Subject: Picking cells for our storage grids

Hello,

We run bin-storage grids for online retailers, where people still pick single items by hand. We want a fenced piece-picking cell with a six-axis arm to take this over. We need 150 cells a year, each moving 600 items an hour from storage bins into order totes.

Bins measure 649 x 449 x 330 mm and hold up to 30 kg. The grid's hoists set them down and fetch them at two shafts, 1,178 mm apart, in a row 580 mm behind the grid's outer wall. A bin's long side must stay parallel to that wall. You may use the space up to 1.3 m behind the wall. Totes of the same size arrive from the aisle, long side across, on rollers 530 mm high. They leave to the right, unturned.

Items are boxed, bagged or bottled and weigh up to 2 kg. The arm must carry 5 kg at the tip of its tool, for heavier goods later. Our tools have an ISO 9409-1-40-4-M6 back.

In front of the wall there are 4.2 m along it and 2.8 m out from it, with the cell's door shut. The floor takes 1.3 t. The hall is dry but dusty. It has 400 V three-phase, of which the cell may use 7 kW, and no compressed air.

People walk past all day, so ISO 10218-2 applies. Our safety officer wants a fence at least 1.9 m high, no more than 180 mm open at the floor, and a door at least 1 m clear.

We aim at a works cost of 75,000 euros a cell, with no more than 120,000 euros of tooling in all. You build robots and sheet-metal machinery. We know that your press brake folds up to 2.5 m and that two fitters assemble each cell.

# The design

**1. What 600 items an hour leave for a pick**

One pick may take 3600 / 600 = 6.0 s. I plan 5.2 s: 1.0 to the bin, 0.8 down, 0.3 to grip, 0.8 up, 0.8 across, 0.8 into the tote and 0.7 out. The arm is away from the bin for 3.3 s, in which the next bin must arrive and be photographed.

**2. Getting bins out of the grid without waiting**

A single shuttle would carry the old bin 1,020 mm back, wait for a hoist, and return while the arm stands idle. I choose a carousel with three trays: one bin is picked while two stand under the shafts. The shafts' spacing sets its arms: 1178 / √3 = 680 mm.

- A 120° index takes 2.4 s, which leaves 0.9 s for the camera.
- With three full bins the carousel has about 72 kg m². The peak torque is 5.53 x 2.09 / 2.4² x 72 = 145 N m, and the index table gives 180.
- Each tray turns on a slewing ring. A 1:1 toothed belt from a fixed centre column keeps it parallel to the wall.

**3. Where the arm stands**

An arm hung over the bin would block the camera's view from above, so it stands on a pedestal beside port and conveyor, its foot 710 mm up. The far corner that a cup can reach in the bin is 1,490 mm from the waist axis. Links of 575 and 675 mm, a 150 mm shoulder offset and the tool reach about 1,575 mm at the bin's floor.

A concrete pedestal of 640 x 640 x 570 mm would weigh 560 kg, and the cell would pass 1.3 t. The welded frame of 60 x 60 x 4 tube with a 15 mm top weighs about 95 kg.

**4. Gripping boxes, bags and bottles**

Fingers need room beside an item, which a packed bin doesn't give. A 60 mm bellows cup needs only its top. At 0.3 bar it lifts 0.03 x π/4 x 56² = 74 N, or 3.8 times a 2 kg item. Without compressed air, a side-channel blower makes the vacuum.

The cup sits on a slim wand that yields 50 mm against a spring (35 to 70 N), so a wrong height reading doesn't crush goods. A magnet and a dowel hold the cup's steel adapter, and the arm changes cups in a three-fork rack.

**5. Torque, axis by axis**

Link masses are estimates. The tool takes about 2 kg, so the flange carries 7 kg.

- Waist, 37° in 0.8 s with the stretched arm's inertia: 5.53 x 0.65 / 0.8² x 40 = 225 N m; the reducer allows 265.
- Shoulder, stretched: 122 + 22 x 9.81 x 0.575 + 18 x 9.81 x 0.25 = 290 N m; the drive gives 315.
- Elbow, stretched: an estimated 122 N m. The motor gives 1.27 x 119 x 0.82 = 124, but the reducer allows 122.
- Roll and bend: 5 kg at 526 mm plus the tool asks at most 29 N m; they give 33 and 30.
- Twist: 5 x 9.81 x 0.421 = 21 N m, and the wand's own weight adds about 1; it gives 22.

These cases hold the wand level or nearly so. In normal picking it hangs plumb, and tool and a 2 kg item ask bend to hold at most 4 x 9.81 x 0.187 = 7 N m of its 30. The controller limits acceleration to keep the tilt on the roll bearing under 187 N m. At 290 N m the lower arm's beam sees about 4 MPa.

**6. An arm that spares the tooling money**

Metal dies for five aluminium links would use up the tooling allowance, so the links are sand-cast in A356 and each joint face is milled with its seat and holes in one set-up. The base is cast iron. Three motor sizes serve two joints each, which halves the kinds of housing, shaft and cap. Cycloidal reducers drive waist, shoulder and elbow; lighter strain wave units drive the wrist.

**7. Sending totes sideways without turning them**

A pop-up belt transfer needs a lifting drive. Six motor rollers with 45° wheels need none: turning together they carry the tote forward, and turning against each other they carry it sideways. A stainless deck fills the gaps between the wheels, and its raised edge stops an overrun.

**8. Open to totes, closed to people**

Aluminium posts 60 mm square carry white steel panels below and 5 mm polycarbonate above. The panes stand 17 mm deep in their slots; a push test has to show that they stay in. Light curtains watch both conveyor openings and are partly muted only while a tote breaks two beams. The door has a 1,000 N guard lock, with an escape button inside.

**9. Cables, hose, dust and eyes**

- The harness runs through the hollow waist reducer and trunnions, and curls round shoulder, elbow and bend for slack. The 42 mm hose stays outside, in two swivelling rings.
- The camera sits over the bin on its own gantry, tied to the port.
- Blower, cabinet and controller stack on one base of about 600 x 600 mm. Filter fans keep dust out of the lower two; the controller has open fan grilles, so its maker has to clear it for dust.

**Making**

- Links, base, post feet: sand-cast and milled.
- Six teardrop covers of three kinds: moulded PC-ABS. Each kind fits both sides of its joint, so three moulds do.
- Elbow cap, connector box, belt guard, clip bar: printed in PA12, as 150 a year don't pay for moulds.
- Motor bodies, shafts, trunnions, most of the wand: turned; bearing journals ground.
- Port and cases: laser-cut and bent. The longest fold, 2,118 mm, fits the 2.5 m brake.
- Pedestal, stand, conveyor legs, carousel star: sawn tube and laser-cut plate, welded and powder-coated.
- Fence and gantry: sawn extrusions, most of them drilled in jigs; panes routed from sheet.
- Bought: reducers, stators, rotors, brakes, encoders, bearings, rollers, index table, blower, controller, camera and safety devices.

**Assembly and service**

1. Two fitters build motors, rear plate, wand, gantry and cabinet stack aside.
2. Anchor the pedestal, bolt on riser and base, then add the links from swing to wrist. The roll belt is tensioned before the extender goes on.
3. Tension the other two belts, pull in the harness with its wrist plugs on, close the covers and fit the wand.
4. Set up carousel, port, cup rack, conveyors and gantry.
5. Stand the posts, slide rails and panes down their slots, and hang the door.
6. Roll in the stack, wire it, set the axes' zeros and test the stops.

The belt-driven joints' motors come off with their plates. Waist and shoulder motors need their reducers removed first; I accept that for a slimmer arm. But the brakes sit in the motors, so a joint without its motor, belt or reducer lets the links beyond it fall on the fitter. Safe service is therefore missed until the cell has a service hoist, which isn't in the model. Its lift, its way in through the door, its stand beside the pedestal and the slings' hold on each link have to be worked out, and it must hold those links in a trial before I release the cell.

**Check against the brief**

- 600 items an hour: planned 690; to be tested. Tote changes, cup changes and missed grips have 0.8 s an item, and the hoists 6.0 - 2.4 = 3.6 s a bin; whether that is enough has to be worked out with the buyer.
- Shafts: met, 1,178 mm apart and 580 mm behind the wall. Bin direction (1:1 belt), tote height (505 + 25 = 530 mm) and tool flange (four M6 on 40 mm): met.
- Space behind the wall: met, 1.15 of 1.3 m during an index.
- 2 kg items: 74 N of lift; to be tested on real bags and bottles.
- 5 kg at the tip: to be tested. Whether the drives hold it isn't shown: the estimates leave 8% at the shoulder and next to no margin at elbow, bend and twist. They have to be redone with weighed links and hose; a joint that falls short needs a larger drive. This cup would hold 5 kg only 1.5 times over, so heavier goods need a larger one.
- Floor: met, 3.67 x 2.51 m over feet and screen, of 4.2 x 2.8 m.
- Mass: 1,000 to 1,150 kg empty by estimate, and three full bins and a full tote add about 138 kg. At worst that is 12 kg under 1.3 t, without the service hoist; to be weighed, and the hoist's share worked out.
- Power: 3 + 2.2 + 0.4 + 0.3 + 0.5 = 6.4 kW of 7, without the service outlet; to be tested. The outlet needs a fuse or interlock that keeps it to the 0.6 kW left.
- Fence: met, 2.16 m to the top rail (asked: 1.9); the largest floor gap is 163 mm (allowed: 180), under the curtains' beams. Door: met, 1.12 m (asked: 1). The ISO 10218-2 assessment is still to be done, and safe service, which it covers, is missed for want of the hoist.
- Cost and tooling: not costed; both sums have to be worked out before release. Sand casting, shared motor sizes, printed small parts and sawn sections serve them.

Other weak spots: the changer's magnet moves a rack fork by an estimated 0.3 mm, so parking has to be tried. Flat items on the bin's floor, close to its near wall, bring the tool's sensor level with the port's top and need a trial; if it touches, it must sit higher.

design.py (build123d, millimetres) builds the pieces and their assembly, and ends with product, the parts list, where each made piece names the folder of its shop programs. Its other words: bodies: what moves as one, the first standing still; joins: how the copies of a body hold; joints: a tree, each at 0 in the pose drawn; stops: copies that meet at the end of a range; couples: gears, screws, belts and cables; springs: their two ends; cables: drawn only; order: each copy with the way it comes from, and how far; show: about six seconds of the product at work; stands: false if it is held, hung or bolted down; mounted: what a wall, door or bench holds; carries: the load of its use; yearly: how many are made in a year; spec: the ratings, loads, sizes and flows of such a product; drives: what moves each axis; tools: tool points with their payload. Part 1 of 8:

FILE: design.py
"""Piece-picking cell: a six-axis arm with a suction wand between a carousel port and a roller conveyor, inside a fence."""

import math
from bisect import bisect
from collections import defaultdict, namedtuple
from functools import cache
from itertools import accumulate

from build123d import *


X, Y, Z = Vector(1, 0, 0), Vector(0, 1, 0), Vector(0, 0, 1)
ORIGIN = Vector(0, 0, 0)
UP = (Align.CENTER, Align.CENTER, Align.MIN)
DOWN = (Align.CENTER, Align.CENTER, Align.MAX)

# Screws of the arm, the wand, the rollers, the carousel and the blower are set with medium thread locker.
# Screws by size: pitch, clearance hole, counterbore, cap head's diameter, key
Metric = namedtuple("Metric", "pitch clear sink head key")
M = {2: Metric(0.4, 2.4, 4.4, 3.8, 1.5), 3: Metric(0.5, 3.4, 6.5, 5.5, 2.5), 4: Metric(0.7, 4.5, 8, 7, 3), 5: Metric(0.8, 5.5, 10, 8.5, 4), 6: Metric(1, 6.6, 11, 10, 5),
     8: Metric(1.25, 9, 15, 13, 6), 10: Metric(1.5, 11, 18, 16, 8), 12: Metric(1.75, 13.5, 20, 18, 10), 16: Metric(2, 17.5, 26, 24, 14)}
BUTTON_HEADS = {3: (5.7, 1.65, 2), 4: (7.6, 2.2, 2.5), 5: (9.5, 2.75, 3), 6: (10.5, 3.3, 4), 8: (14, 4.4, 5)}  # ISO 7380: across, high, key
# Ball bearings: bore, outside, width
BEARINGS = {686: (6, 13, 5), 698: (8, 19, 6), 608: (8, 22, 7), 6001: (12, 28, 8), 6203: (17, 40, 12), 6704: (20, 27, 4), 6805: (25, 37, 7), 6806: (30, 42, 7), 6808: (40, 52, 7), 6816: (80, 100, 10)}
LEAD_IN = 0.5  # chamfer on seats, spigots and shaft ends
SLIP = 0.04  # a pilot's clearance, off the spigot
PRESS = 0.08  # a press fit's interference, on the spigot
BEARING_PRESS, JOURNAL_PRESS = 0.015, 0.008  # off an outer ring's seat (N7), on a journal (k5)
JOURNAL_PLAY = 0.02  # off a journal that slides in its inner ring; it is ground h6 from there
GLUE_GAP = 0.1
END_FLOAT = 0.5  # before a shoulder that must not load a bearing along its axis
LIP_GRIP = 0.3  # a seal's lip is drawn this far into what it wipes
RING_CORD, RING_DEEP, RING_WIDE = 1.5, 1.15, 1.9  # O-rings and their recesses: squeezed 23%, filled to 81%
STOCK = 3  # on the castings' machined faces
DRAFT = 1.5
DRILL_POINT = 140

# ---------------------------------------------------------------- the arm's sizes
# x forward, z up; "near" is the -y side, which carries the cables, "far" the +y side, which carries the gearing.
J1 = Vector(682, 998, 710)  # the middle of the foot, in the cell
SHOULDER = Vector(150, 0, 544)  # from J1
LOWER_ARM, ELBOW_OFFSET, FOREARM, FLANGE_REACH = 575, 40, 675, 90
J2 = J1 + SHOULDER
J3 = J2 + Z * LOWER_ARM
J4 = J3 + Z * ELBOW_OFFSET
J5 = J4 + X * FOREARM

# Servo motors, each size for two joints; the mounting face is z = 0 and the shaft points to +z
Motor = namedtuple("Motor", "name can wall pilot pilot_high pcd screws first thread stator gap stack rotor_bore leads web brake brake_long encoder cap tie tie_pcd tie_long front rear shoulder end tip flat end_screw")
LARGE = Motor("Large", can=90, wall=16, pilot=50, pilot_high=4, pcd=66, screws=6, first=30, thread=5, stator=80, gap=46, stack=48, rotor_bore=20, leads=12, web=9,
              brake=70, brake_long=24, encoder=10, cap=7, tie=4, tie_pcd=58, tie_long=45, front=6203, rear=6001, shoulder=16, end=14, tip=34, flat=1.5, end_screw=5)
MEDIUM = Motor("Medium", can=62, wall=12, pilot=32, pilot_high=2, pcd=44, screws=4, first=0, thread=4, stator=55, gap=31, stack=42, rotor_bore=14, leads=12, web=7,
               brake=48, brake_long=19, encoder=8, cap=6, tie=3, tie_pcd=39, tie_long=35, front=6001, rear=608, shoulder=7, end=10, tip=17, flat=1, end_screw=4)
SMALL = Motor("Small", can=42, wall=9, pilot=22, pilot_high=2, pcd=30, screws=4, first=45, thread=3, stator=37, gap=21, stack=26, rotor_bore=9, leads=16, web=5,
              brake=33, brake_long=13, encoder=6, cap=4, tie=2, tie_pcd=27, tie_long=25, front=698, rear=686, shoulder=6, end=6, tip=12, flat=0.5, end_screw=3)
STATOR_STEP = 2  # between the housing's front wall and the stator
WAVE_SPRING, BEARING_FLOAT = 0.6, 0.3  # the fitted height of the rear bearing's spring, and the room before that bearing
BRAKE_PILOT, ENCODER_PILOT = 1.5, 1  # how deep the brake sits in the shield, and the encoder in the brake
# The large and the medium motor have a socket in their cap, over a wiring space: its diameter, its distance from the axis, the way of its key, the space's diameter
Socket = namedtuple("Socket", "d radius key room")
SOCKETS, WIRING_DEEP = {LARGE: Socket(17, 23, X, 38), MEDIUM: Socket(15, 14.5, Y, 25)}, 10
FLYING_LEAD, LEAD_GLAND = 4, (6, 3)  # the small motor has a lead of loose cores, potted in a flush bush in its side: across, long
PLUG_NOSE, PLUG_BODY, PLUG_TAIL, PLUG_OUTLET = 4, 20, 28, (22, 15)  # the angled plug's outlet: how far aside, how high
HUB_WEB = 2  # the end of a pulley or input gear, under the shaft's end screw

# Reducers, greased for life; the waist's and the shoulder's come off before their motors. The output face is z = 0.
# body and flange: diameter, from, to. Bolt rings: circle, count, size. A dowel clocks each link on its reducer's output
Reducer = namedtuple("Reducer", "output long body flange case_bolts output_bolts inlet dowel")
Dowel = namedtuple("Dowel", "circle d long turn", defaults=[0])
DOWEL_PLAY, DOWEL_STRETCH = 0.02, 1  # of a dowel's slot: across it, and toward the axis
DOWEL_ROOM = 0.1  # in extender and tool flange the dowel is too thin for a slot: the extender's two have a free half this much thinner, the flange a hole this much wider
WAIST_GEAR = Reducer(output=140, long=66, body=(148, 8, 37), flange=(176, 37, 66), case_bolts=(162, 12, 6), output_bolts=(90, 8, 8), inlet=36, dowel=Dowel(110, 10, 20))
SHOULDER_GEAR = Reducer(output=100, long=57, body=(113, 7, 45), flange=(133, 45, 55), case_bolts=(123, 12, 5), output_bolts=(80, 6, 10), inlet=26, dowel=Dowel(88, 6, 16))
ELBOW_GEAR = Reducer(output=72, long=43, body=(88, 5, 31), flange=(106, 31, 41), case_bolts=(97, 8, 5), output_bolts=(56, 8, 6), inlet=24, dowel=Dowel(56, 6, 16))
ROLL_GEAR = Reducer(output=66, long=36, body=(74, 14, 36), flange=(90, 6, 14), case_bolts=(82, 8, 3), output_bolts=(50, 6, 5), inlet=33, dowel=Dowel(50, 4, 12))
BEND_GEAR = Reducer(output=52, long=29, body=(70, 10, 29), flange=(70, 10, 29), case_bolts=(64, 12, 3), output_bolts=(28, 8, 4), inlet=16, dowel=Dowel(34, 3, 8))
TWIST_GEAR = Reducer(output=44, long=28, body=(62, 8, 28), flange=(62, 8, 28), case_bolts=(56, 8, 3), output_bolts=(36, 8, 3), inlet=16, dowel=Dowel(36, 3, 8, 45))
WAIST_RATIO, SHOULDER_RATIO, ELBOW_RATIO, ROLL_RATIO, BEND_RATIO, TWIST_RATIO = 120, 121, 119, 50, 100, 100

# Toothed belts, HTD 3M: teeth of the pulleys, belt widths, centre distances
BELT_PITCH, PULLEY_FLANGE = 3, 0.8
PITCH_LINES, BELT_BACKS = {3: 0.38, 8: 0.69}, {3: 1.3, 8: 2.6}  # over a pulley's teeth, for HTD 3M and 8M
MEDIUM_TEETH, ROLL_MOTOR_TEETH, ROLL_TEETH, SMALL_TEETH = 40, 32, 40, 30
WIDE_BELT, NARROW_BELT = 9, 6
ELBOW_BELT, ROLL_BELT, BEND_BELT = 195, 55.4, 180
BELT_TAKE_UP = 2.5  # the travel of each belt motor in its slots

# Teardrop cheeks and their covers: radius at the joint, length, radius at the tail, way from joint to tail (degrees from +x toward +z),
# half width of the link, height of the cover, places of the cover's screws (along, across)
Cheek = namedtuple("Cheek", "head long tail angle half cover screws")
SWING_CHEEK = Cheek(80, 212, 86, 222, 132, 18, [(-73, 0), (10, 73), (10, -73), (130, 76), (130, -76), (291, 0)])
ELBOW_CHEEK = Cheek(68, ELBOW_BELT, 50, 270, 100, 27, [(-61, 0), (35, 58), (35, -58), (135, 48), (135, -48), (238, 0)])
WRIST_CHEEK = Cheek(44, 222, 54, 180, 54, 21, [(30, 38), (30, -38), (130, 43), (130, -43), (269, 0)])
COVER_WALL, COVER_LUG = 2.5, 5
SWING_COVER_HOLE = 4.8  # ISO 273 coarse for M4, in the longest cover

# Each axis shows its zero. At shoulder, elbow and bend a setting pin goes through the near cheek into the next link: place from the joint, diameter.
# At waist, roll and twist two drilled marks line up; they tell the motor's turn, and its encoder tells the rest
SHOULDER_ZERO, ELBOW_ZERO, BEND_ZERO, ZERO_MARK = (X * 70, 6), (Z * 44, 6), (Z * 37, 4), 2

# Base. Rows of the column: height, x from and to, y from and to, fullness
FOOT, FOOT_HIGH, FOOT_HOLES = 220, 24, 180
FOOT_DOWELS = [Vector(0, 98, 0), Vector(60, -98, 0)]
BASE_HIGH, DECK_UNDER, DECK_TOP = 251, 168, 190
BASE_ROWS = [(-STOCK, -106, 106, -106, 106, 2.2), (130, -103, 103, -103, 103, 2.2), (BASE_HIGH + STOCK, -100, 100, -100, 100, 2)]
BASE_WALL, BASE_BACK, BOX_WIDE, BOX_HIGH = 7, -175, 150, 228
WINDOW_WIDE, WINDOW_HIGH, WINDOW_Z = 100, 150, 120
HATCH, HATCH_X, HATCH_DEEP = 176, -40, 6  # the bottom cover
WAIST_MOTOR_X, PINION_WAY = -66, 36
WAIST_FACE = DECK_TOP + WAIST_GEAR.long

# Swing
SWING_SKIRT, SWING_FLOOR, SADDLE = WAIST_FACE - 3, 272, 440
SWING_GAP = (-112, 78)  # between the cheeks
NECK_RADII, SWING_WALL, SWING_LID = (101, 102, 90), 7, 152
SHOULDER_FACE = 73  # y of the reducer's output face

# Lower arm. Rows of the beam: height over J2, x from and to, y from and to, fullness
BARREL_R, BARREL_ENDS, BARREL_WALL = 80, (-109, 76), 55
BEAM_ROWS = [(30, -68, 68, -92, 68, 4), (75, -62, 62, -76, 65, 4), (130, -55, 55, -60, 58, 4), (200, -51, 51, -55, 55, 4), (270, -49, 49, -56, 56, 4), (330, -48, 48, -68, 68, 4), (385, -43, 43, -86, 86, 4)]
BEAM_WALL, FORK_HALF, FORK_DEEP = 6, 62, 152
ELBOW_FACE, FORK_POCKET = 57, -76
LOW_RING = Vector(-58, 0, 245)  # the pad under the lower hose ring, from J2

# Elbow housing. Rows: x from J3, z from and to, y from and to, fullness
ELBOW_R, ELBOW_HALF, ELBOW_BACK, ELBOW_NOSE = 66, 60, -80, 134
ELBOW_ROWS = [(ELBOW_BACK - STOCK, -58, 82, -50, 50, 4), (-40, -59, 91, -54, 54, 4), (20, -50, 97, -55, 55, 3.2), (70, -22, 95, -54, 54, 2.4), (100, -13, 93, -53, 53, 2), (ELBOW_NOSE + STOCK, -11, 91, -51, 51, 2)]
CAP_ROWS = [(-126, -42, 66, -39, 39, 4), (-114, -50, 74, -45, 45, 4), (-100, -55, 79, -48, 48, 4), (ELBOW_BACK, -58, 82, -50, 50, 4)]
ROLL_FACE, ROLL_PLATE, ROLL_MOTOR_FACE = 132, 8, -84
HIGH_RING = Vector(-32, 0, 99)  # the pad under the upper hose ring, from J3

# Extender and forearm; the forearm's rows are from J5
EXTENDER_D, EXTENDER_BORE, EXTENDER_FLANGE, EXTENDER_BACK, EXTENDER_FRONT = 82, 70, 104, 130, 350
FOREARM_BACK, FOREARM_BOLTS, FOREARM_DOWEL = EXTENDER_FRONT - FOREARM, (93, 8, 4), Dowel(93, 4, 12)
FOREARM_ROWS = [(FOREARM_BACK - STOCK, -52, 52, -52, 52, 2), (-305, -52, 52, -52, 52, 2), (-265, -52, 52, -51, 51, 2.8), (-225, -47, 47, -46, 46, 3)]
WRIST_GAP, WRIST_DEEP, WRIST_HALF, WRIST_R, BEND_FACE = 34, 96, 32, 44, 30
HUB, HUB_SIZE = Vector(-226, 0, 62), (100, 72, 42)
TWIST_MOTOR_FACE, NOSE_PLATE, NOSE_D, NOSE_LONG = 43, 7, 66, 31
TWIST_FACE = TWIST_MOTOR_FACE + NOSE_PLATE + TWIST_GEAR.long
FLANGE_D, FLANGE_PCD, FLANGE_PILOT, FLANGE_DOWEL = 50, 40, 25, 6  # ISO 9409-1-40-4-M6

# Hollow trunnions opposite the reducers: bearing, bore, pilot, flange, its thickness, bolt ring, y of the flange's seat, y of the tip, the journal's oversize
Trunnion = namedtuple("Trunnion", "bearing bore pilot flange thick bolts seat tip oversize", defaults=[JOURNAL_PRESS])
# The shoulder's bearing floats: its outer ring is pressed into the lower arm, and the trunnion slides into its inner ring with anti-fretting paste
SHOULDER_PIN = Trunnion(6816, 68, 100, 126, 6, (114, 6, 5), -126, BARREL_ENDS[0] + 10, -JOURNAL_PLAY)
ELBOW_PIN = Trunnion(6808, 32, 45, 68, 5, (56, 6, 4), FORK_POCKET, -ELBOW_HALF + 7)
WRIST_PIN = Trunnion(6806, 24, 43, 62, 4, (53, 4, 3), -50, -WRIST_HALF + 7)

# Wand. Its own z runs up the tube from the point where the twist axis meets it.
WAND_LEAN, WAND_REACH, CELL_LONG, CELL_D = 16, 105, 25, 64  # the load cell lies between flange and bracket
SLEEVE_D, SLEEVE_BORE, SLEEVE_ENDS, PISTON_SEAT = 46, 40, (-110, 110), -60
TUBE_D, TUBE_WALL, WAND_END, PISTON_LONG, WAND_STROKE = 32, 2.5, -392, 20, 50
COUPLING_D, COUPLING_LONG, COUPLING_SOCKET = 44, 44, 24
BRACKET_WIDE, BRACKET_HIGH, CLAMP_GAP, CLAMP_THICK = 68, 54, 1, 30
CUP_D, CUP_HIGH, CUP_NECK, HOSE_D = 60, 32, 22, 42
HOSE_RING, HOLDER_HIGH, STALKS = (124, 78, 50), 12, (43, 73)  # outside, bore, width; the upper and the lower stalk

# ---------------------------------------------------------------- the cell's sizes
# The origin is on the floor under the door's latch post; x runs along the door, y toward the port.
CELL_X, CELL_Y, FENCE_HIGH, POST, POST_CAP = 2830, 1850, 2210, 60, 4
DOOR_BAY, CORNER_BAY, SHORT_BAY, END_BAY = 1180, 670, 455, 575
RAIL_THICK, RAIL_HIGH, STILE_THICK = 20, 36, 40
GLAZING_SLOT, SHALLOW_SLOT, GASKET_BACK = 19, 7, 2  # the panes stand 17 deep in their slots all round, so that a push can't draw them out
LOW_RAIL, MID_RAIL, PORT_RAIL, TOP_RAIL = 135, 940, 1045, 2140
PANE, PANEL, GASKET_SHOWS, DOOR_GAP = 5, 1.5, 10, 8
SLOT_MOUTH, SLOT_LIP, SLOT_WIDE, SLOT_DEEP = 8.2, 2.5, 14, 9
FOOT_SPAN, FOOT_ARCH, PLINTH = 176, 48, 115
HINGE_HEIGHTS, HANDLE_Z, LOCK_Z, DOOR_OPENS = (215, 1070, 2020), 1240, 1020, 178

PEDESTAL_AT, PEDESTAL, PEDESTAL_HIGH, PEDESTAL_TUBE, PEDESTAL_PLATE = Vector(570, 848, 0), 640, 570, 60, 15
RISER_FLANGE, RISER_BOLTS, RISER_TUBE, RISER_TOP, RISER_PLATE = 330, 284, 220, 232, 18

ROLLER_D, ROLLER_Z, CHANNEL_LOW, CHANNEL_FLANGE, CHANNEL_THICK = 50, 505, 424, 50, 4
FRONT_WEBS, FRONT_ENDS, FRONT_CHANNEL = (1322, 2022), (-70, 1185), 100  # the leg that comes in through the front
SIDE_WEBS, SIDE_ENDS, SIDE_CHANNEL = (582, 1178), (2074, 2862), 118  # the leg that leaves through the side
OPEN_PITCH, CLOSE_PITCH, TRANSFER_PITCH, WHEEL_PITCH = 120, 90, 100, 52
FRONT_ROLLERS = list(accumulate([-24, *[OPEN_PITCH] * 3, *[CLOSE_PITCH] * 2]))
TRANSFER_ROLLERS = [627 + TRANSFER_PITCH * k for k in range(6)]
SIDE_ROLLERS = [2104 + CLOSE_PITCH * k for k in range(9)]
FRONT_STANDS, SIDE_STANDS, LEG, LEG_PLATE, CROSS_Z = (25, 450, 1090), (2170, 2758), 60, (164, 60, 6), 300
BIN, TOTE_AT = (649, 449, 330), Vector(1676, 905, ROLLER_Z + ROLLER_D / 2)

PORT_X, PORT_Y, PORT_HIGH, PORT_SKIRT, PORT_SILL, PORT_SHEET = (620, 2738), (1300, 2360), 975, 340, 720, 2
PORT_OPENING = (1235, 2095, 1920)  # x from and to, and its back
# At the front stop a bin stands wholly inside the fence. At the two rear stops it stands 45 behind the port's top, where the grid's robots lower and lift it
CAROUSEL, CAROUSEL_ARM, TRAY_Z = Vector(sum(PORT_OPENING[:2]) / 2, 2290, 0), 680, 575

PROFILE, GANTRY_X, GANTRY_Y, BOOM_Z, BOOM_TIP, BRACE_REACH = 40, 2778, (1400, 1685), 2345, 1440, 570
CAMERA_X, LIGHT_X, LIGHT_TIP = 1690, 1650, 965
RACK_X, RACK_Y, RACK_Z, RACK_SPAN, SPARE_CUP = 646, 1540, 1425, 400, Vector(812, 1412, 0)

STACK_BACK, STACK_Y, STAND_TUBE, STAND_LOW, STAND_FRONT = -140, (525, 1127), 40, 110, -700
BLOWER_BOX, BLOWER_SLOPE, CABINET, CONTROLLER, CASE_SHEET = (605, 835), (165, 215), (390, 890), (454, 600, 372), 2  # deep, high
SWITCH_ARMS, SWITCH_END, TOWER_Y, TOWER_STEM, TOWER_D, TIER = (1240, 1850), 100, 285, 525, 70, 48
SCREEN_AT, SCREEN_TURN, SCREEN_CASE, SCREEN = Vector(-258, -293, 1528), 30, (650, 505, 50), (556, 360)


# ---------------------------------------------------------------- features that many pieces share
def plane(at, way):
    """The plane through a point that faces one way."""
    return Plane(Vector(at), x_dir=Y if abs(way.X) > 0.9 else X, z_dir=way)


def ring(at, way, pcd, count, start=0):
    """Points on a bolt circle."""
    turns = [math.radians(start + 360 * k / count) for k in range(count)]
    return [plane(at, way).from_local_coords((pcd / 2 * math.cos(t), pcd / 2 * math.sin(t))) for t in turns]


def bolt_ring(at, way, bolts):
    """A ring (circle, count, size) that straddles the piece's middle plane."""
    return ring(at, way, bolts[0], bolts[1], 180 / bolts[1])


def grid(at, way, wide, high):
    """The four corners of a rectangle."""
    return [plane(at, way).from_local_coords((u * wide / 2, v * high / 2)) for u in (-1, 1) for v in (-1, 1)]


def moved(points, by):
    return [p + by for p in points]


def polygon(*corners):
    with BuildSketch() as outline:
        Polygon(*corners, align=None)
    return outline.sketch


def turned(outline):
    """The solid that an outline of (radius, z) sweeps about z."""
    with BuildPart() as part:
        with BuildSketch(Plane.XZ):
            Polygon(*outline, align=None)
        revolve(axis=Axis.Z)
    return part.part


def sleeve(outside, bore, start, end):
    return turned([(bore / 2, start), (outside / 2, start), (outside / 2, end), (bore / 2, end)])


def steps(*rounds):
    """An outline's run along z through (diameter, from, to)."""
    return [(d / 2, z) for d, *ends in rounds for z in ends]


# A machined feature at each of its spots; way points out of the metal. Kinds: "face" (size is the length and width that are
# cleared above the spot), "pocket" (round, flat floor), "seat" (the same to H7, with a lead-in), "slot" (size is its width, its
# stretch and the way of that in degrees), "drill", "tap" (size is the thread).
Cut = namedtuple("Cut", "kind spots way size depth")
Slot = namedtuple("Slot", "wide stretch turn", defaults=[90])


def tap_drill(size, depth):
    """Diameter and depth of the hole under a thread."""
    return round((size - M[size].pitch) * 20) / 20, depth + 3 * M[size].pitch


def drill_point(d):
    return d / 2 / math.tan(math.radians(DRILL_POINT / 2))


@cache
def cutter(kind, size, depth):
    if kind == "face":
        with BuildPart() as slab:
            Box(*size, depth, align=UP)
        return slab.part
    if kind == "slot":
        wide, stretch, turn = Slot(*size)
        with BuildPart() as slot:
            with BuildSketch():
                SlotCenterToCenter(stretch, wide, rotation=turn)
            extrude(amount=-depth)
        return slot.part
    r = size / 2
    if kind == "tap":
        core, deep = tap_drill(size, depth)
        return turned([(0, 0), (r, 0), (r, -depth), (core / 2, -depth), (core / 2, -deep), (0, -deep - drill_point(core))])
    mouth = [(r + LEAD_IN, 0), (r, -LEAD_IN)] if kind == "seat" else [(r, 0)]
    return turned([(0, 0), *mouth, (r, -depth), (0, -depth - drill_point(size) * (kind == "drill"))])


def machine(cuts):
    """Takes the features off the part that is being built."""
    for cut in cuts:
        add([plane(spot, cut.way).location * cutter(cut.kind, cut.size, cut.depth) for spot in cut.spots], mode=Mode.SUBTRACT)


def bearing_seat(number):
    return BEARINGS[number][1] - BEARING_PRESS, BEARINGS[number][2]


def clearance(spots, way, size, depth, sunk=0):
    """Holes for screws of a size, counterbored if sunk."""
    holes = [Cut("drill", spots, way, M[size].clear, depth + 1)]
    return holes + [Cut("pocket", spots, way, M[size].sink, sunk)] if sunk else holes


def slab(outline, start, end, taper):
    """A sketch of x and z, drawn out along y; it narrows both ways from y = 0, the mould's parting."""
    with BuildPart() as part:
        extrude(Plane.XZ * outline, amount=end, taper=taper)
        mirror(about=Plane.XZ, mode=Mode.REPLACE)
        extrude(Plane.XZ * outline, amount=-start, taper=taper)
    return part.part


def section(x, y0, y1, z0, z1, n, slope):
    """The outline across X at x; n: 2 an ellipse, 6 nearly square. Both halves lean in from z = 0 by slope, the draft."""
    y, half, edges = (y0 + y1) / 2, (y1 - y0) / 2, []
    for high in (z1, z0):
        lean = slope * abs(high)
        turns = [k * math.pi / 400 for k in range(401)]
        rise = [abs(math.sin(t)) ** (2 / n) if 0 < k < 400 else 0 for k, t in enumerate(turns)]
        fine = [Vector(x, y + (half - lean * r) * math.copysign(abs(math.cos(t)) ** (2 / n), math.cos(t)), high * r) for t, r in zip(turns, rise)]
        run = [0, *accumulate((b - a).length for a, b in zip(fine, fine[1:]))]
        spots = [(bisect(run, s := run[-1] * k / 12) - 1, s) for k in range(1, 12)]
        points = [fine[0], *(fine[i] + (fine[i + 1] - fine[i]) * ((s - run[i]) / (run[i + 1] - run[i])) for i, s in spots), fine[-1]]
        ways = [Vector(0, -lean, way * high).normalized() * (run[-1] / 12) for way in (1, -1)]
        edges.append(Edge.make_spline(points, ways, parameters=list(range(13)), scale=False))
    return Wire(edges)


def even(rows, count=12):
    """Rows at even steps, on curves that pass through the given ones and never overshoot them."""
    gaps = [b[0] - a[0] for a, b in zip(rows, rows[1:])]
    rates = [[(v - u) / h for u, v in zip(a, b)] for a, b, h in zip(rows, rows[1:], gaps)]
    slopes = [rates[0], *([2 * p * q / (p + q) if p * q > 0 else 0 for p, q in zip(a, b)] for a, b in zip(rates, rates[1:])), rates[-1]]
    out = []
    for i in range(count):
        s, k = i * sum(gaps) / (count - 1), 0
        while k < len(gaps) - 1 and s > gaps[k]:
            s, k = s - gaps[k], k + 1
        t, h = s / gaps[k], gaps[k]
        out.append([(1 + 2 * t) * (1 - t) ** 2 * a + t * (1 - t) ** 2 * h * p + t * t * (3 - 2 * t) * b + t * t * (t - 1) * h * q for a, b, p, q in zip(rows[k], rows[k + 1], slopes[k], slopes[k + 1])])
    return out


LYING, STANDING = Plane(ORIGIN, x_dir=X, z_dir=-Y), Plane(ORIGIN, x_dir=Z, z_dir=Y)


def body(rows, at, wall=0, between=None, draft=DRAFT):
    """A smooth solid through rows; with a wall, the room inside it, which may end between two stations."""
    if between:
        fine = even(rows, 60)
        rows = [(x, *min(fine, key=lambda r: abs(r[0] - x))[1:]) for x in (between[0] + (between[1] - between[0]) * k / 6 for k in range(7))]
    rows = [(x, a + wall, b - wall, c + wall, d - wall, n) for x, a, b, c, d, n in even(rows)]
    with BuildPart() as part:
        loft([Face(at * section(*row, math.tan(math.radians(draft)))) for row in rows])
    return part.part


def teardrop(head, long, tail, start=0):
    """The outline round two circles on the x axis."""
    lean = math.acos((head - tail) / long)
    c, s = math.cos(lean), math.sin(lean)
    with BuildSketch() as outline:
        with BuildLine():
            first = ThreePointArc((start + head * c, head * s), (start - head, 0), (start + head * c, -head * s))
            second = ThreePointArc((start + long + tail * c, -tail * s), (start + long + tail, 0), (start + long + tail * c, tail * s))
            Line(first @ 1, second @ 0)
            Line(second @ 1, first @ 0)
        make_face()
    return outline.sketch


def cheek_plane(cheek, joint, y, side):
    """On the near (-1) or far (1) side of a link: x runs from the joint to the tail, z outward."""
    way = math.radians(cheek.angle)
    return Plane(joint + Y * y, x_dir=(math.cos(way), 0, math.sin(way)), z_dir=Y * side)


def cheek_screws(cheek, joint, side):
    return [cheek_plane(cheek, joint, side * cheek.half, side).from_local_coords(spot) for spot in cheek.screws]


def cheek_body(cheek, joint, crown, inset=0, half=None):
    """A teardrop across the link, crowned toward the parting."""
    half = half or cheek.half + STOCK
    swell = lambda t: (1 - t) * half * math.tan(math.radians(DRAFT)) + (1 - t * t) * crown - inset
    with BuildPart() as part:
        for side in (-1, 1):
            loft([cheek_plane(cheek, joint, side * half * t, 1) * teardrop(cheek.head + swell(t), cheek.long, cheek.tail + swell(t)) for t in (0, 0.5, 1)])
    return part.part


def across(outline, at=ORIGIN):
    """An outline of (radius, y) turned about an axis along y."""
    return plane(at, Y).location * turned(outline)


def along(outline, at=ORIGIN):
    """An outline of (radius, x) turned about an axis along x."""
    return plane(at, X).location * turned(outline)


def casting(outside, cores, cuts):
    """A sand casting: its outside, less its cores, machined."""
    with BuildPart() as part:
        add(outside)
        for core in cores:
            add(core, mode=Mode.SUBTRACT)
        machine(cuts)
    return part.part


def drilled(outline, cuts):
    """A turned piece with holes."""
    with BuildPart() as part:
        add(turned(outline))
        machine(cuts)
    return part.part


# ---------------------------------------------------------------- the arm's links
def motor_holes(motor, at, way, turn=0):
    return ring(at, way, motor.pcd, motor.screws, motor.first + turn)


def ring_recess(spot, way, bore):
    return Cut("pocket", [spot], way, bore + 2 * RING_WIDE, RING_DEEP)


def sealed_seat(spot, way, d, depth):
    """A seat behind the recess of an O-ring."""
    return [ring_recess(spot, way, d), Cut("seat", [spot - way * RING_DEEP], way, d, depth - RING_DEEP)]


# Clamps hold the harness on the swing, the lower arm and the forearm
HARNESS_CLAMP, HARNESS_WINDOW, HARNESS_LUG, HARNESS_LIFT, HARNESS_EARTH = (68, 14, 15), (42, 12.5), 6, 9, (26, -14)


def clamp_screws(seat):
    return [seat.from_local_coords((side * (HARNESS_CLAMP[0] / 2 - 6), 0)) for side in (-1, 1)]


def clamp_earth(seat):
    """Beside each clamp the harness earths the link that carries it."""
    return seat.from_local_coords(HARNESS_EARTH)


def clamp_taps(seat):
    return Cut("tap", [*clamp_screws(seat), clamp_earth(seat)], seat.z_dir, 4, 8)


def dowel_spot(pin, at, way):
    return ring(at, way, pin.circle, 1, pin.turn)[0]


def dowel_seat(pin, at, way, through=0, room=0):
    """Takes half of a dowel, in a face about the point; it is blind, or runs through a wall."""
    return Cut("seat", [dowel_spot(pin, at, way)], way, pin.d + room, max(pin.long / 2, through) + 1)


def dowel_stop(pin, at, way):
    """A blind seat in a thin wall, which shuts its dowel in."""
    return dowel_seat(pin, at, way)._replace(depth=pin.long / 2 + END_FLOAT)


def dowel_slot(pin, at, way):
    """Takes the free half of a dowel. It points at the axis, so that the pilot alone centres the link and the dowel only clocks it."""
    return Cut("slot", [dowel_spot(pin, at, way)], way, Slot(pin.d + DOWEL_PLAY, DOWEL_STRETCH, pin.turn), pin.long / 2 + 1)


def zero_hole(zero, face, depth):
    """For a setting pin, in a near face about the point."""
    return Cut("seat", [face + zero[0]], -Y, zero[1], depth)


def zero_mark(spot, way, depth=3, d=ZERO_MARK):
    return Cut("drill", [spot], way, d, depth)


def trunnion_cuts(pin, joint, face, through):
    """The seat of a trunnion in a cheek whose outside is at y = face."""
    seat = joint + Y * pin.seat
    return [Cut("pocket", [joint + Y * face], -Y, pin.flange + 2, pin.seat - face), Cut("seat", [seat], -Y, pin.pilot, through - pin.seat + 1),
            Cut("tap", bolt_ring(seat, -Y, pin.bolts), -Y, pin.bolts[2], through - pin.seat + 2)]


def reducer_cuts(gear, joint, output, face, through):
    """The seat of a reducer in a far cheek, whose output face is at y = output."""
    seat = joint + Y * (output + gear.flange[1])
    return [Cut("pocket", [joint + Y * face], Y, gear.flange[0] + 1, face - seat.Y), Cut("seat", [seat], Y, gear.body[0], seat.Y - through + 1),
            Cut("tap", bolt_ring(seat, Y, gear.case_bolts), Y, gear.case_bolts[2], 2.6 * gear.case_bolts[2])]


def fork_gap(deep, half, joint):
    """The room in which the next link swings."""
    return across([(0, -half), (deep - 5, -half), (deep - 1, 4 - half), (deep + 0.5, 0), (deep - 1, half - 4), (deep - 5, half), (0, half)], joint)


def cheek_cuts(cheek, joint, side):
    """A cover's face and its tapped holes."""
    middle = cheek_plane(cheek, joint, side * cheek.half, side).from_local_coords(((cheek.long + cheek.tail - cheek.head) / 2, 0))
    way, wide = math.radians(cheek.angle), 2 * max(cheek.head, cheek.tail) + 10
    size = (round(wide + cheek.long * abs(math.cos(way))), round(wide + cheek.long * abs(math.sin(way))))
    return [Cut("face", [middle], Y * side, size, STOCK + 1), Cut("tap", cheek_screws(cheek, joint, side), Y * side, 4, 9)]


WAIST_MOTOR = Vector(WAIST_MOTOR_X, 0, DECK_UNDER)
WAIST_MOTOR_SCREWS = [p for p in motor_holes(LARGE, WAIST_MOTOR, Z) if p.X > WAIST_MOTOR_X - 1]
FOOT_BOLTS = grid(Z * FOOT_HIGH, Z, FOOT_HOLES, FOOT_HOLES)
HATCH_SCREWS = ring((HATCH_X, 0, HATCH_DEEP), -Z, HATCH - 14, 4, 45)
BACK_PLATE = Vector(BASE_BACK, 0, WINDOW_Z)
BACK_SCREWS = grid(BACK_PLATE, -X, WINDOW_WIDE + 18, WINDOW_HIGH + 10) + [BACK_PLATE + Y * side * (WINDOW_WIDE / 2 + 9) for side in (-1, 1)]
FOOT_DRILLING = Cut("drill", moved(FOOT_BOLTS, -Z * FOOT_HIGH), -Z, 18.5, FOOT_HIGH + 1)
BASE_MARK = zero_mark(Vector(BASE_ROWS[-1][2] + 1, 0, BASE_HIGH - 5), X)
BASE_CUTS = [
    Cut("face", [Vector(-35, 0, 0)], -Z, (300, 230), STOCK + 1),
    Cut("pocket", [Vector(HATCH_X, 0, 0)], -Z, HATCH, HATCH_DEEP),
    Cut("tap", HATCH_SCREWS, -Z, 4, 8),
    Cut("pocket", [WAIST_MOTOR - Z * (STOCK + 1)], -Z, LARGE.can + 4, STOCK + 1),
    Cut("seat", FOOT_DOWELS, -Z, 10, 13),
    Cut("face", [Z * BASE_HIGH], Z, (210, 210), STOCK + 1),
    Cut("pocket", [Z * BASE_HIGH], Z, WAIST_GEAR.flange[0] + 2, BASE_HIGH - DECK_TOP - 8),
    Cut("seat", [Z * (DECK_TOP + 8)], Z, WAIST_GEAR.flange[0], 8),
    Cut("pocket", [Z * DECK_TOP], Z, WAIST_GEAR.inlet + 4, DECK_TOP - DECK_UNDER + STOCK + 1),
    *sealed_seat(Vector(WAIST_MOTOR_X, 0, DECK_TOP), Z, PINION_WAY, DECK_TOP - DECK_UNDER),
    *sealed_seat(WAIST_MOTOR, -Z, LARGE.pilot, LARGE.pilot_high + 0.5),
    *clearance(moved(WAIST_MOTOR_SCREWS, Z * (DECK_TOP - DECK_UNDER)), Z, LARGE.thread, DECK_TOP - DECK_UNDER, sunk=6),
    Cut("tap", bolt_ring(Z * DECK_TOP, Z, WAIST_GEAR.case_bolts), Z, 6, 12.5),  # blind over the motor's sealed seat
    Cut("face", [Vector(BASE_BACK, 0, BOX_HIGH / 2)], -X, (BOX_WIDE + 10, BOX_HIGH + 10), STOCK + 1),
    Cut("tap", BACK_SCREWS, -X, 4, 9)]


@cache
def base_casting():
    """Outside and core; parted under the foot."""
    ground, back = Plane.XY.offset(-STOCK), BASE_BACK - STOCK
    with BuildPart() as box:
        with BuildSketch(ground), Locations((back / 2 - 6, 0)):
            Rectangle(-back + 12, BOX_WIDE)
        extrude(amount=BOX_HIGH + STOCK, taper=DRAFT)
        fillet(box.edges().group_by(Axis.Z)[-1].filter_by(Axis.X), 18)
    with BuildPart() as outside:
        with BuildSketch(ground):
            RectangleRounded(FOOT, FOOT, 18)
        extrude(amount=FOOT_HIGH + STOCK, taper=DRAFT)
        add([body(BASE_ROWS, STANDING, draft=0), box.part])
        add(turned([(0, DECK_TOP + STOCK), (82, DECK_TOP + STOCK), (85, DECK_TOP + 6), (87, BASE_HIGH + STOCK), (0, BASE_HIGH + STOCK)]), mode=Mode.SUBTRACT)
    with BuildPart() as room:
        with BuildSketch(Plane.XY.offset(16)), Locations((back / 2 - 18, 0)):
            Rectangle(-back - 68, BOX_WIDE - 2 * BASE_WALL - 2)
        extrude(amount=DECK_UNDER - STOCK - 16, taper=DRAFT)
        fillet(room.edges(), 6)
    with BuildPart() as attic:
        with BuildSketch(Plane.XY.offset(120)), Locations((back / 2 - 44, 0)):
            Rectangle(-back - 120, BOX_WIDE - 2 * BASE_WALL - 9)
        extrude(amount=BOX_HIGH - BASE_WALL - 120, taper=DRAFT)
        fillet(attic.edges(), 10)
    with BuildPart() as core:
        add([body(BASE_ROWS, STANDING, BASE_WALL, (16, DECK_UNDER - STOCK), draft=0), room.part, attic.part])
        with Locations((back + 34, 0, WINDOW_Z)):
            Box(80, WINDOW_WIDE, WINDOW_HIGH)
        add(Pos(HATCH_X, 0) * turned([(0, -40), (70, -40), (74, -STOCK), (74, 20), (0, 20)]))
        with BuildSketch(ground), Locations((back - 20, 0)):  # the print behind the window
            Rectangle(40, BOX_WIDE + 30)
        extrude(amount=BOX_HIGH + 15)
    return outside.part, [core.part]


def make_base():
    return casting(*base_casting(), [FOOT_DRILLING, *BASE_CUTS, BASE_MARK])


SWING_BOLTS = bolt_ring(Z * SWING_FLOOR, Z, WAIST_GEAR.output_bolts)
LID_SCREWS = ring(Z * SADDLE, Z, SWING_LID - 12, 4, 45)
SWING_CLAMP = Plane((77, -SWING_CHEEK.half, 473), x_dir=(1, 0, -1), z_dir=-Y)
SWING_SPOT_FACE, SWING_MARK = 112, zero_mark(Vector(NECK_RADII[0] + 1, 0, SWING_SKIRT + 6), X)
SWING_CUTS = [
    Cut("face", [Z * SWING_SKIRT], -Z, (210, 210), STOCK + 1),
    Cut("seat", [Z * SWING_SKIRT], -Z, WAIST_GEAR.output, WAIST_FACE - SWING_SKIRT),
    Cut("pocket", [Z * WAIST_FACE], -Z, WAIST_GEAR.inlet + 6, SWING_FLOOR - WAIST_FACE + STOCK + 1),
    dowel_slot(WAIST_GEAR.dowel, Z * WAIST_FACE, -Z),
    *clearance(moved(SWING_BOLTS, Z * (WAIST_FACE - SWING_FLOOR)), -Z, 8, SWING_FLOOR - WAIST_FACE + STOCK),
    Cut("pocket", [Z * (SWING_FLOOR + STOCK)], Z, SWING_SPOT_FACE, STOCK),
    Cut("tap", LID_SCREWS, Z, 4, 8),
    *cheek_cuts(SWING_CHEEK, SHOULDER, 1),
    *reducer_cuts(SHOULDER_GEAR, SHOULDER, SHOULDER_FACE, SWING_CHEEK.half, SWING_GAP[1]),
    *cheek_cuts(SWING_CHEEK, SHOULDER, -1),
    *trunnion_cuts(SHOULDER_PIN, SHOULDER, -SWING_CHEEK.half, SWING_GAP[0]),
    zero_hole(SHOULDER_ZERO, SHOULDER - Y * SWING_CHEEK.half, SWING_CHEEK.half + SWING_GAP[0] + 1),
    clamp_taps(SWING_CLAMP)]


@cache
def swing_casting():
    """Outside and core; parted on y = 0."""
    foot, waist, top = NECK_RADII
    tail = cheek_plane(SWING_CHEEK, SHOULDER, 0, 1).from_local_coords((SWING_CHEEK.long, 0))
    reach, low = SWING_CHEEK.half + STOCK, SWING_SKIRT - STOCK
    with BuildPart() as outside:
        with BuildSketch(Plane.XZ):
            with BuildLine():
                flank = ThreePointArc((foot, low), (waist, 350), (top, SADDLE + 8))
                Polyline(flank @ 1, (0, SADDLE + 8), (0, low), flank @ 0)
            make_face()
        revolve(axis=Axis.Z)
        add(cheek_body(SWING_CHEEK, SHOULDER, crown=1))
        with BuildSketch(cheek_plane(SWING_CHEEK, SHOULDER, reach, -1)), Locations((106, 0)):  # a hollow in the far cheek
            RectangleRounded(52, 116, 20)
        extrude(amount=reach - SWING_GAP[1] - 8, taper=3, mode=Mode.SUBTRACT)
    with BuildSketch() as gap:
        Polygon((-115, SADDLE + 2), (88, SADDLE + 2), (112, 335), (260, 455), (260, 655), (100, 655), (-115, 480), align=None)
    with BuildSketch() as window:
        with Locations((tail.X, tail.Z)):
            Circle(SWING_CHEEK.tail - 14)
        with Locations((0, SADDLE - 12)):
            Rectangle(200, 100, align=(Align.CENTER, Align.MIN), mode=Mode.SUBTRACT)
    with BuildPart() as core:
        add(slab(gap.sketch, *SWING_GAP, taper=DRAFT))
        add(turned([(0, SWING_FLOOR + STOCK), (SWING_SPOT_FACE / 2 - 3, SWING_FLOOR + STOCK), (SWING_SPOT_FACE / 2, SWING_FLOOR), (foot - 14, SWING_FLOOR), (foot - SWING_WALL - 1, SWING_FLOOR + 6), (waist - SWING_WALL, 350), (top - 6, SADDLE - 18), (64, SADDLE - 10), (64, SADDLE), (SWING_LID / 2 + 1, SADDLE), (SWING_LID / 2 + 1, SADDLE + 20), (0, SADDLE + 20)]))
        add(slab(window.sketch, -reach - 30, reach + 30, taper=1))
    bores = [across([(0, SWING_GAP[1] - 5), (53, SWING_GAP[1] - 5), (53, reach), (50, reach + 25), (0, reach + 25)], SHOULDER),
             across([(0, SWING_GAP[0] + 5), (47, SWING_GAP[0] + 5), (47, -reach), (44, -reach - 25), (0, -reach - 25)], SHOULDER)]
    return outside.part, [core.part.fuse(*bores)]


def make_swing():
    return casting(*swing_casting(), [*SWING_CUTS, SWING_MARK])


ELBOW = Z * LOWER_ARM  # from J2
ELBOW_MOTOR = ELBOW - Z * ELBOW_BELT + Y * ELBOW_CHEEK.half
ELBOW_PLATE_GRID = (54, 58)
ELBOW_PLATE_SCREWS = grid(ELBOW_MOTOR, Y, *ELBOW_PLATE_GRID)
SHOULDER_BOLTS = bolt_ring(Y * SHOULDER_FACE, Y, SHOULDER_GEAR.output_bolts)
SHOULDER_MOTOR_SCREWS = motor_holes(LARGE, Y * SHOULDER_FACE, Y, 90)
RING_SCREW_GAP = 36
LOW_RING_SCREWS = [LOW_RING + Z * side * RING_SCREW_GAP / 2 for side in (-1, 1)]
ELBOW_CLAMP = plane(ELBOW + Vector(0, FORK_POCKET, -120), -Y)
LOWER_ARM_CUTS = [
    Cut("face", [Y * BARREL_ENDS[1]], Y, (170, 170), STOCK + 1),
    Cut("seat", [Y * BARREL_ENDS[1]], Y, SHOULDER_GEAR.output, BARREL_ENDS[1] - SHOULDER_FACE),
    *sealed_seat(Y * SHOULDER_FACE, Y, LARGE.pilot, SHOULDER_FACE - BARREL_WALL + STOCK + 1),
    Cut("tap", SHOULDER_BOLTS, Y, 10, SHOULDER_FACE - BARREL_WALL + STOCK + 4),
    *clearance(SHOULDER_MOTOR_SCREWS, Y, LARGE.thread, SHOULDER_FACE - BARREL_WALL + STOCK, sunk=7),
    dowel_slot(SHOULDER_GEAR.dowel, Y * SHOULDER_FACE, Y),
    *cheek_cuts(ELBOW_CHEEK, ELBOW, 1),
    *reducer_cuts(ELBOW_GEAR, ELBOW, ELBOW_FACE, ELBOW_CHEEK.half, FORK_HALF),
    Cut("tap", ELBOW_PLATE_SCREWS, Y, 4, 9),
    Cut("face", [Y * BARREL_ENDS[0]], -Y, (170, 170), STOCK + 1),
    Cut("pocket", [Y * BARREL_ENDS[0]], -Y, LARGE.can + 4, 16),
    Cut("pocket", [Y * (BARREL_WALL - STOCK)], -Y, LARGE.can + 4, STOCK),
    ring_recess(Y * BARREL_WALL, -Y, LARGE.pilot),
    Cut("seat", [Y * BARREL_ENDS[0]], -Y, *bearing_seat(SHOULDER_PIN.bearing)),
    zero_hole(SHOULDER_ZERO, Y * BARREL_ENDS[0], 8),
    *cheek_cuts(ELBOW_CHEEK, ELBOW, -1),
    *trunnion_cuts(ELBOW_PIN, ELBOW, FORK_POCKET - STOCK - 1, -FORK_HALF),
    Cut("pocket", [ELBOW_CLAMP.offset(STOCK + 1).origin], -Y, HARNESS_CLAMP[0] + 4, STOCK + 1),
    zero_hole(ELBOW_ZERO, ELBOW + Y * (FORK_POCKET - STOCK), STOCK - FORK_POCKET - FORK_HALF + 1),
    clamp_taps(ELBOW_CLAMP),
    Cut("pocket", [LOW_RING - X * (STOCK + 2)], -X, 64, STOCK + 2),
    Cut("tap", LOW_RING_SCREWS, -X, 5, 11)]


@cache
def lower_arm_casting():
    """Outside and cores; parted on y = 0."""
    near, far = BARREL_ENDS[0] - STOCK, BARREL_ENDS[1] + STOCK
    reach, window = ELBOW_CHEEK.half + STOCK, ELBOW - Z * ELBOW_BELT
    with BuildPart() as outside:
        add(across([(0, near), (BARREL_R, near), (BARREL_R + 3, 0), (BARREL_R + 1, far), (0, far)]))
        add(body(BEAM_ROWS, STANDING))
        add(cheek_body(ELBOW_CHEEK, ELBOW, crown=1))
        add(along([(0, -STOCK - 1), (28, -STOCK), (31, 17), (0, 17)], LOW_RING))
        add(across([(0, FORK_HALF + 9), (32, FORK_HALF + 9), (36, reach), (0, reach)], ELBOW - Z * 102), mode=Mode.SUBTRACT)
        loft([cheek_plane(ELBOW_CHEEK, ELBOW, y, 1) * teardrop(ELBOW_CHEEK.head - inset, 185, ELBOW_CHEEK.tail - inset) for y, inset in ((FORK_POCKET - STOCK, 16), (-reach, 14))], mode=Mode.SUBTRACT)
    with BuildSketch() as relief:  # for the forearm, folded down
        Polygon((36, LOWER_ARM - 130), (62, LOWER_ARM - 210), (100, LOWER_ARM - 210), (100, LOWER_ARM - 100), align=None)
    with BuildPart() as room:
        add(across([(0, near - 40), (41, near - 40), (44, near), (44, near + 16), (66, near + 16), (74, near + 24), (75, BARREL_WALL - 9), (69, BARREL_WALL - STOCK), (0, BARREL_WALL - STOCK)]))
        add(body(BEAM_ROWS, STANDING, BEAM_WALL, (55, window.Z - 5)) - along([(0, 0), (30, 0), (28, 19), (0, 19)], LOW_RING))
        add(across([(0, -reach - 30), (31, -reach - 30), (34, -reach), (36, 0), (34, reach), (31, reach + 30), (0, reach + 30)], window))
    bore = across([(0, FORK_HALF - 5), (41, FORK_HALF - 5), (41, reach), (38, reach + 25), (0, reach + 25)], ELBOW)
    return outside.part, [room.part, fork_gap(FORK_DEEP, FORK_HALF, ELBOW) + slab(relief.sketch, 2 - FORK_HALF, FORK_HALF - 2, taper=1) + bore]


def make_lower_arm():
    return casting(*lower_arm_casting(), LOWER_ARM_CUTS)


ROLL = Z * ELBOW_OFFSET  # from J3
ROLL_MOTOR = Vector(ROLL_MOTOR_FACE, 0, ELBOW_OFFSET - ROLL_BELT)
ROLL_SEAT = ROLL + X * (ROLL_FACE - ROLL_GEAR.flange[2])
ROLL_PLATE_MIDDLE = Vector(ELBOW_BACK, 0, 12)
ROLL_PLATE_SCREWS = grid(ROLL_PLATE_MIDDLE, -X, 66, 102)
ELBOW_BOLTS = bolt_ring(Y * ELBOW_FACE, Y, ELBOW_GEAR.output_bolts)
HIGH_RING_SCREWS = [HIGH_RING + Y * side * RING_SCREW_GAP / 2 for side in (-1, 1)]

ELBOW_CUTS = [
    Cut("face", [Y * ELBOW_HALF], Y, (142, 142), STOCK + 1),
    Cut("seat", [Y * ELBOW_HALF], Y, ELBOW_GEAR.output, ELBOW_HALF - ELBOW_FACE),
    Cut("tap", ELBOW_BOLTS, Y, 6, 20),
    dowel_seat(ELBOW_GEAR.dowel, Y * ELBOW_FACE, Y),
    Cut("face", [-Y * ELBOW_HALF], -Y, (142, 142), STOCK + 1),
    Cut("pocket", [-Y * ELBOW_HALF], -Y, BEARINGS[ELBOW_PIN.bearing][1] - 4, 17),
    Cut("seat", [-Y * ELBOW_HALF], -Y, *bearing_seat(ELBOW_PIN.bearing)),
    zero_hole(ELBOW_ZERO, -Y * ELBOW_HALF, 8),
    Cut("face", [ROLL + X * ELBOW_NOSE], X, (110, 110), STOCK + 1),
    Cut("seat", [ROLL + X * ELBOW_NOSE], X, ROLL_GEAR.flange[0], ELBOW_NOSE - ROLL_SEAT.X),
    Cut("pocket", [ROLL_SEAT], X, ROLL_GEAR.body[0] + 1, 26),
    Cut("tap", bolt_ring(ROLL_SEAT, X, ROLL_GEAR.case_bolts), X, 3, 9),
    Cut("face", [Vector(ELBOW_BACK, 0, 16)], -X, (110, 158), STOCK + 1),
    Cut("tap", ROLL_PLATE_SCREWS, -X, 4, 9),
    Cut("pocket", [HIGH_RING + Z * (STOCK + 2)], Z, 66, STOCK + 2),
    Cut("tap", HIGH_RING_SCREWS, Z, 5, 11)]
ELBOW_MARK = zero_mark(Vector(ELBOW_NOSE - 4, 0, ELBOW_ROWS[-1][2] + 1), Z)


@cache
def elbow_housing_casting():
    """Outside and core; parted on y = 0."""
    half, back, nose = ELBOW_HALF + STOCK, ELBOW_BACK - STOCK, ELBOW_NOSE + STOCK
    with BuildPart() as outside:
        add(across([(0, -half), (ELBOW_R, -half), (ELBOW_R + 2, 0), (ELBOW_R, half), (0, half)]))
        add(body(ELBOW_ROWS, LYING))
        add(Pos(HIGH_RING) * turned([(0, STOCK + 1), (30, STOCK), (32, -19), (0, -19)]))
    with BuildPart() as core:
        add(body(ELBOW_ROWS, LYING, 7, (ELBOW_BACK + 14, ROLL_SEAT.X - 22)) & Box(400, 82, 164, mode=Mode.PRIVATE))
        add(across([(0, -46), (52, -46), (58, -40), (58, 35), (53, 40), (0, 40)]))
        add(along([(0, 80), (34, 80), (34, nose + 35), (0, nose + 37)], ROLL))
        extrude(Plane((back - 35, 0, ROLL_MOTOR.Z), x_dir=Z, z_dir=X) * teardrop(36, ROLL_BELT - 6.4, 39), amount=70, dir=X)
    return outside.part, [core.part]


def make_elbow_housing():
    return casting(*elbow_housing_casting(), [*ELBOW_CUTS, ELBOW_MARK])


BEND_MOTOR = Vector(-BEND_BELT, WRIST_CHEEK.half, 0)  # from J5
BEND_PLATE_GRID = (36, 88)
BEND_PLATE_SCREWS = grid(BEND_MOTOR, Y, *BEND_PLATE_GRID)
FOREARM_SCREWS = bolt_ring(X * FOREARM_BACK, -X, FOREARM_BOLTS)
HUB_SCREWS = grid(HUB, Z, 56, 56)
WRIST_CLAMP = Plane((-75, -WRIST_CHEEK.half, 0), x_dir=Z, z_dir=-Y)
BEND_SEAT = Y * (BEND_FACE + BEND_GEAR.body[1])
CLIP_BAR_AT = Plane((-177, -WRIST_CHEEK.half, 0), x_dir=Z, z_dir=-Y)  # across the near window
CLIP_BAR_SCREWS = [X * side * 44 for side in (-1, 1)]
FOREARM_CUTS = [
    *cheek_cuts(WRIST_CHEEK, ORIGIN, 1),
    Cut("seat", [Y * WRIST_CHEEK.half], Y, BEND_GEAR.body[0], WRIST_CHEEK.half - BEND_SEAT.Y),
    Cut("pocket", [BEND_SEAT], Y, BEND_GEAR.output + 3, BEND_SEAT.Y - WRIST_GAP + 1),
    Cut("tap", bolt_ring(BEND_SEAT, Y, BEND_GEAR.case_bolts), Y, 3, BEND_SEAT.Y - WRIST_GAP + 2),
    Cut("tap", BEND_PLATE_SCREWS, Y, 3, 7),
    Cut("pocket", [Vector(-69, WRIST_CHEEK.half, side * 9) for side in (-1, 1)], Y, 56, 13),  # lightens the far cheek, under its belt
    *cheek_cuts(WRIST_CHEEK, ORIGIN, -1),
    *trunnion_cuts(WRIST_PIN, ORIGIN, -WRIST_CHEEK.half, -WRIST_GAP),
    zero_hole(BEND_ZERO, -Y * WRIST_CHEEK.half, WRIST_CHEEK.half - WRIST_GAP + 1),
    clamp_taps(WRIST_CLAMP),
    Cut("tap", [CLIP_BAR_AT.from_local_coords(p) for p in CLIP_BAR_SCREWS], -Y, 3, 7),
    Cut("face", [X * FOREARM_BACK], -X, (110, 110), STOCK + 1),
    Cut("seat", [X * FOREARM_BACK], -X, EXTENDER_BORE + 6, 5),
    Cut("tap", FOREARM_SCREWS, -X, 4, 11),
    dowel_seat(FOREARM_DOWEL, X * FOREARM_BACK, -X),
    Cut("face", [HUB], Z, (110, 90), STOCK + 3),
    Cut("drill", [HUB], Z, 20, 16),
    Cut("tap", HUB_SCREWS, Z, 3, 7)]


@cache
def forearm_casting():
    """Outside and cores; parted on y = 0."""
    reach, back = WRIST_CHEEK.half + STOCK, FOREARM_BACK - STOCK
    bay = lambda inset: teardrop(WRIST_CHEEK.tail - inset, WRIST_CHEEK.long - 150, WRIST_CHEEK.tail - inset - 2, -WRIST_CHEEK.long)
    with BuildSketch() as pad:
        Polygon((HUB.X - 46, 25), (HUB.X + 66, 25), (HUB.X + 52, HUB.Z + STOCK + 1), (HUB.X - 50, HUB.Z + STOCK + 1), align=None)
    with BuildPart() as outside:
        add(cheek_body(WRIST_CHEEK, ORIGIN, crown=2))
        add(body(FOREARM_ROWS, LYING))
        add(slab(pad.sketch, -38, 38, taper=DRAFT))
    with BuildPart() as room:
        add(slab(bay(2.8), 14 - reach, reach - 14, taper=DRAFT))
        add(slab(bay(13.8), -reach - 25, reach + 25, taper=DRAFT))
        add(along([(0, back - 37), (2, back - 37), (35, back - 35), (35, -240), (0, -240)]))
    return outside.part, [room.part, fork_gap(WRIST_DEEP, WRIST_GAP, ORIGIN) & slab(polygon((-110, -62), (66, -62), (66, 62), (-110, 62)), -40, 40, taper=DRAFT)]


def make_forearm():
    return casting(*forearm_casting(), FOREARM_CUTS)


BEND_BOLTS = bolt_ring(Y * BEND_FACE, Y, BEND_GEAR.output_bolts)
NOSE_SCREWS = bolt_ring(X * TWIST_MOTOR_FACE, X, TWIST_GEAR.case_bolts)
LEAD_GROOVE = Cut("slot", [Vector(TWIST_MOTOR_FACE, -SMALL.can / 2, 0)], X, (11, 2), 27)  # the twist motor's lead lies in it as the motor slides in
WRIST_CUTS = [
    Cut("face", [Y * WRIST_HALF], Y, (110, 100), STOCK + 1),
    Cut("seat", [Y * WRIST_HALF], Y, BEND_GEAR.output, WRIST_HALF - BEND_FACE),
    *clearance(BEND_BOLTS, Y, 4, 5),
    dowel_seat(BEND_GEAR.dowel, Y * BEND_FACE, Y),
    Cut("face", [-Y * WRIST_HALF], -Y, (110, 100), STOCK + 1),
    Cut("pocket", [-Y * WRIST_HALF], -Y, BEARINGS[WRIST_PIN.bearing][1] - 4, WRIST_HALF + BEND_FACE - 4),
    Cut("seat", [-Y * WRIST_HALF], -Y, *bearing_seat(WRIST_PIN.bearing)),
    zero_hole(BEND_ZERO, -Y * WRIST_HALF, 6),
    Cut("face", [X * TWIST_MOTOR_FACE], X, (70, 70), STOCK + 1),
    Cut("pocket", [X * TWIST_MOTOR_FACE], X, SMALL.can + 2, 83),
    Cut("seat", [X * TWIST_MOTOR_FACE], X, SMALL.can + 4, 3),
    LEAD_GROOVE,
    Cut("tap", NOSE_SCREWS, X, 3, 9)]


@cache
def wrist_body_casting():
    """Outside and core; parted on y = 0."""
    half, front = WRIST_HALF + STOCK, TWIST_MOTOR_FACE + STOCK
    with BuildPart() as outside:
        add(across([(0, -half), (WRIST_R, -half), (WRIST_R + 1.5, 0), (WRIST_R, half), (0, half)], -X * 5))
        add(along([(0, 0), *steps((NOSE_D, 0, front)), (0, front)]))
    return outside.part, [along([(0, -35), (16, -35), (19, -32), (19, front + 50), (0, front + 51)])]


def make_wrist_body():
    return casting(*wrist_body_casting(), WRIST_CUTS)


EXTENDER_LONG = EXTENDER_FRONT - EXTENDER_BACK
EXTENDER_FACE, EXTENDER_FLOOR, EXTENDER_LIP, CABLE_SLEEVE = ROLL_FACE - EXTENDER_BACK, 11, 9, (20, 18)
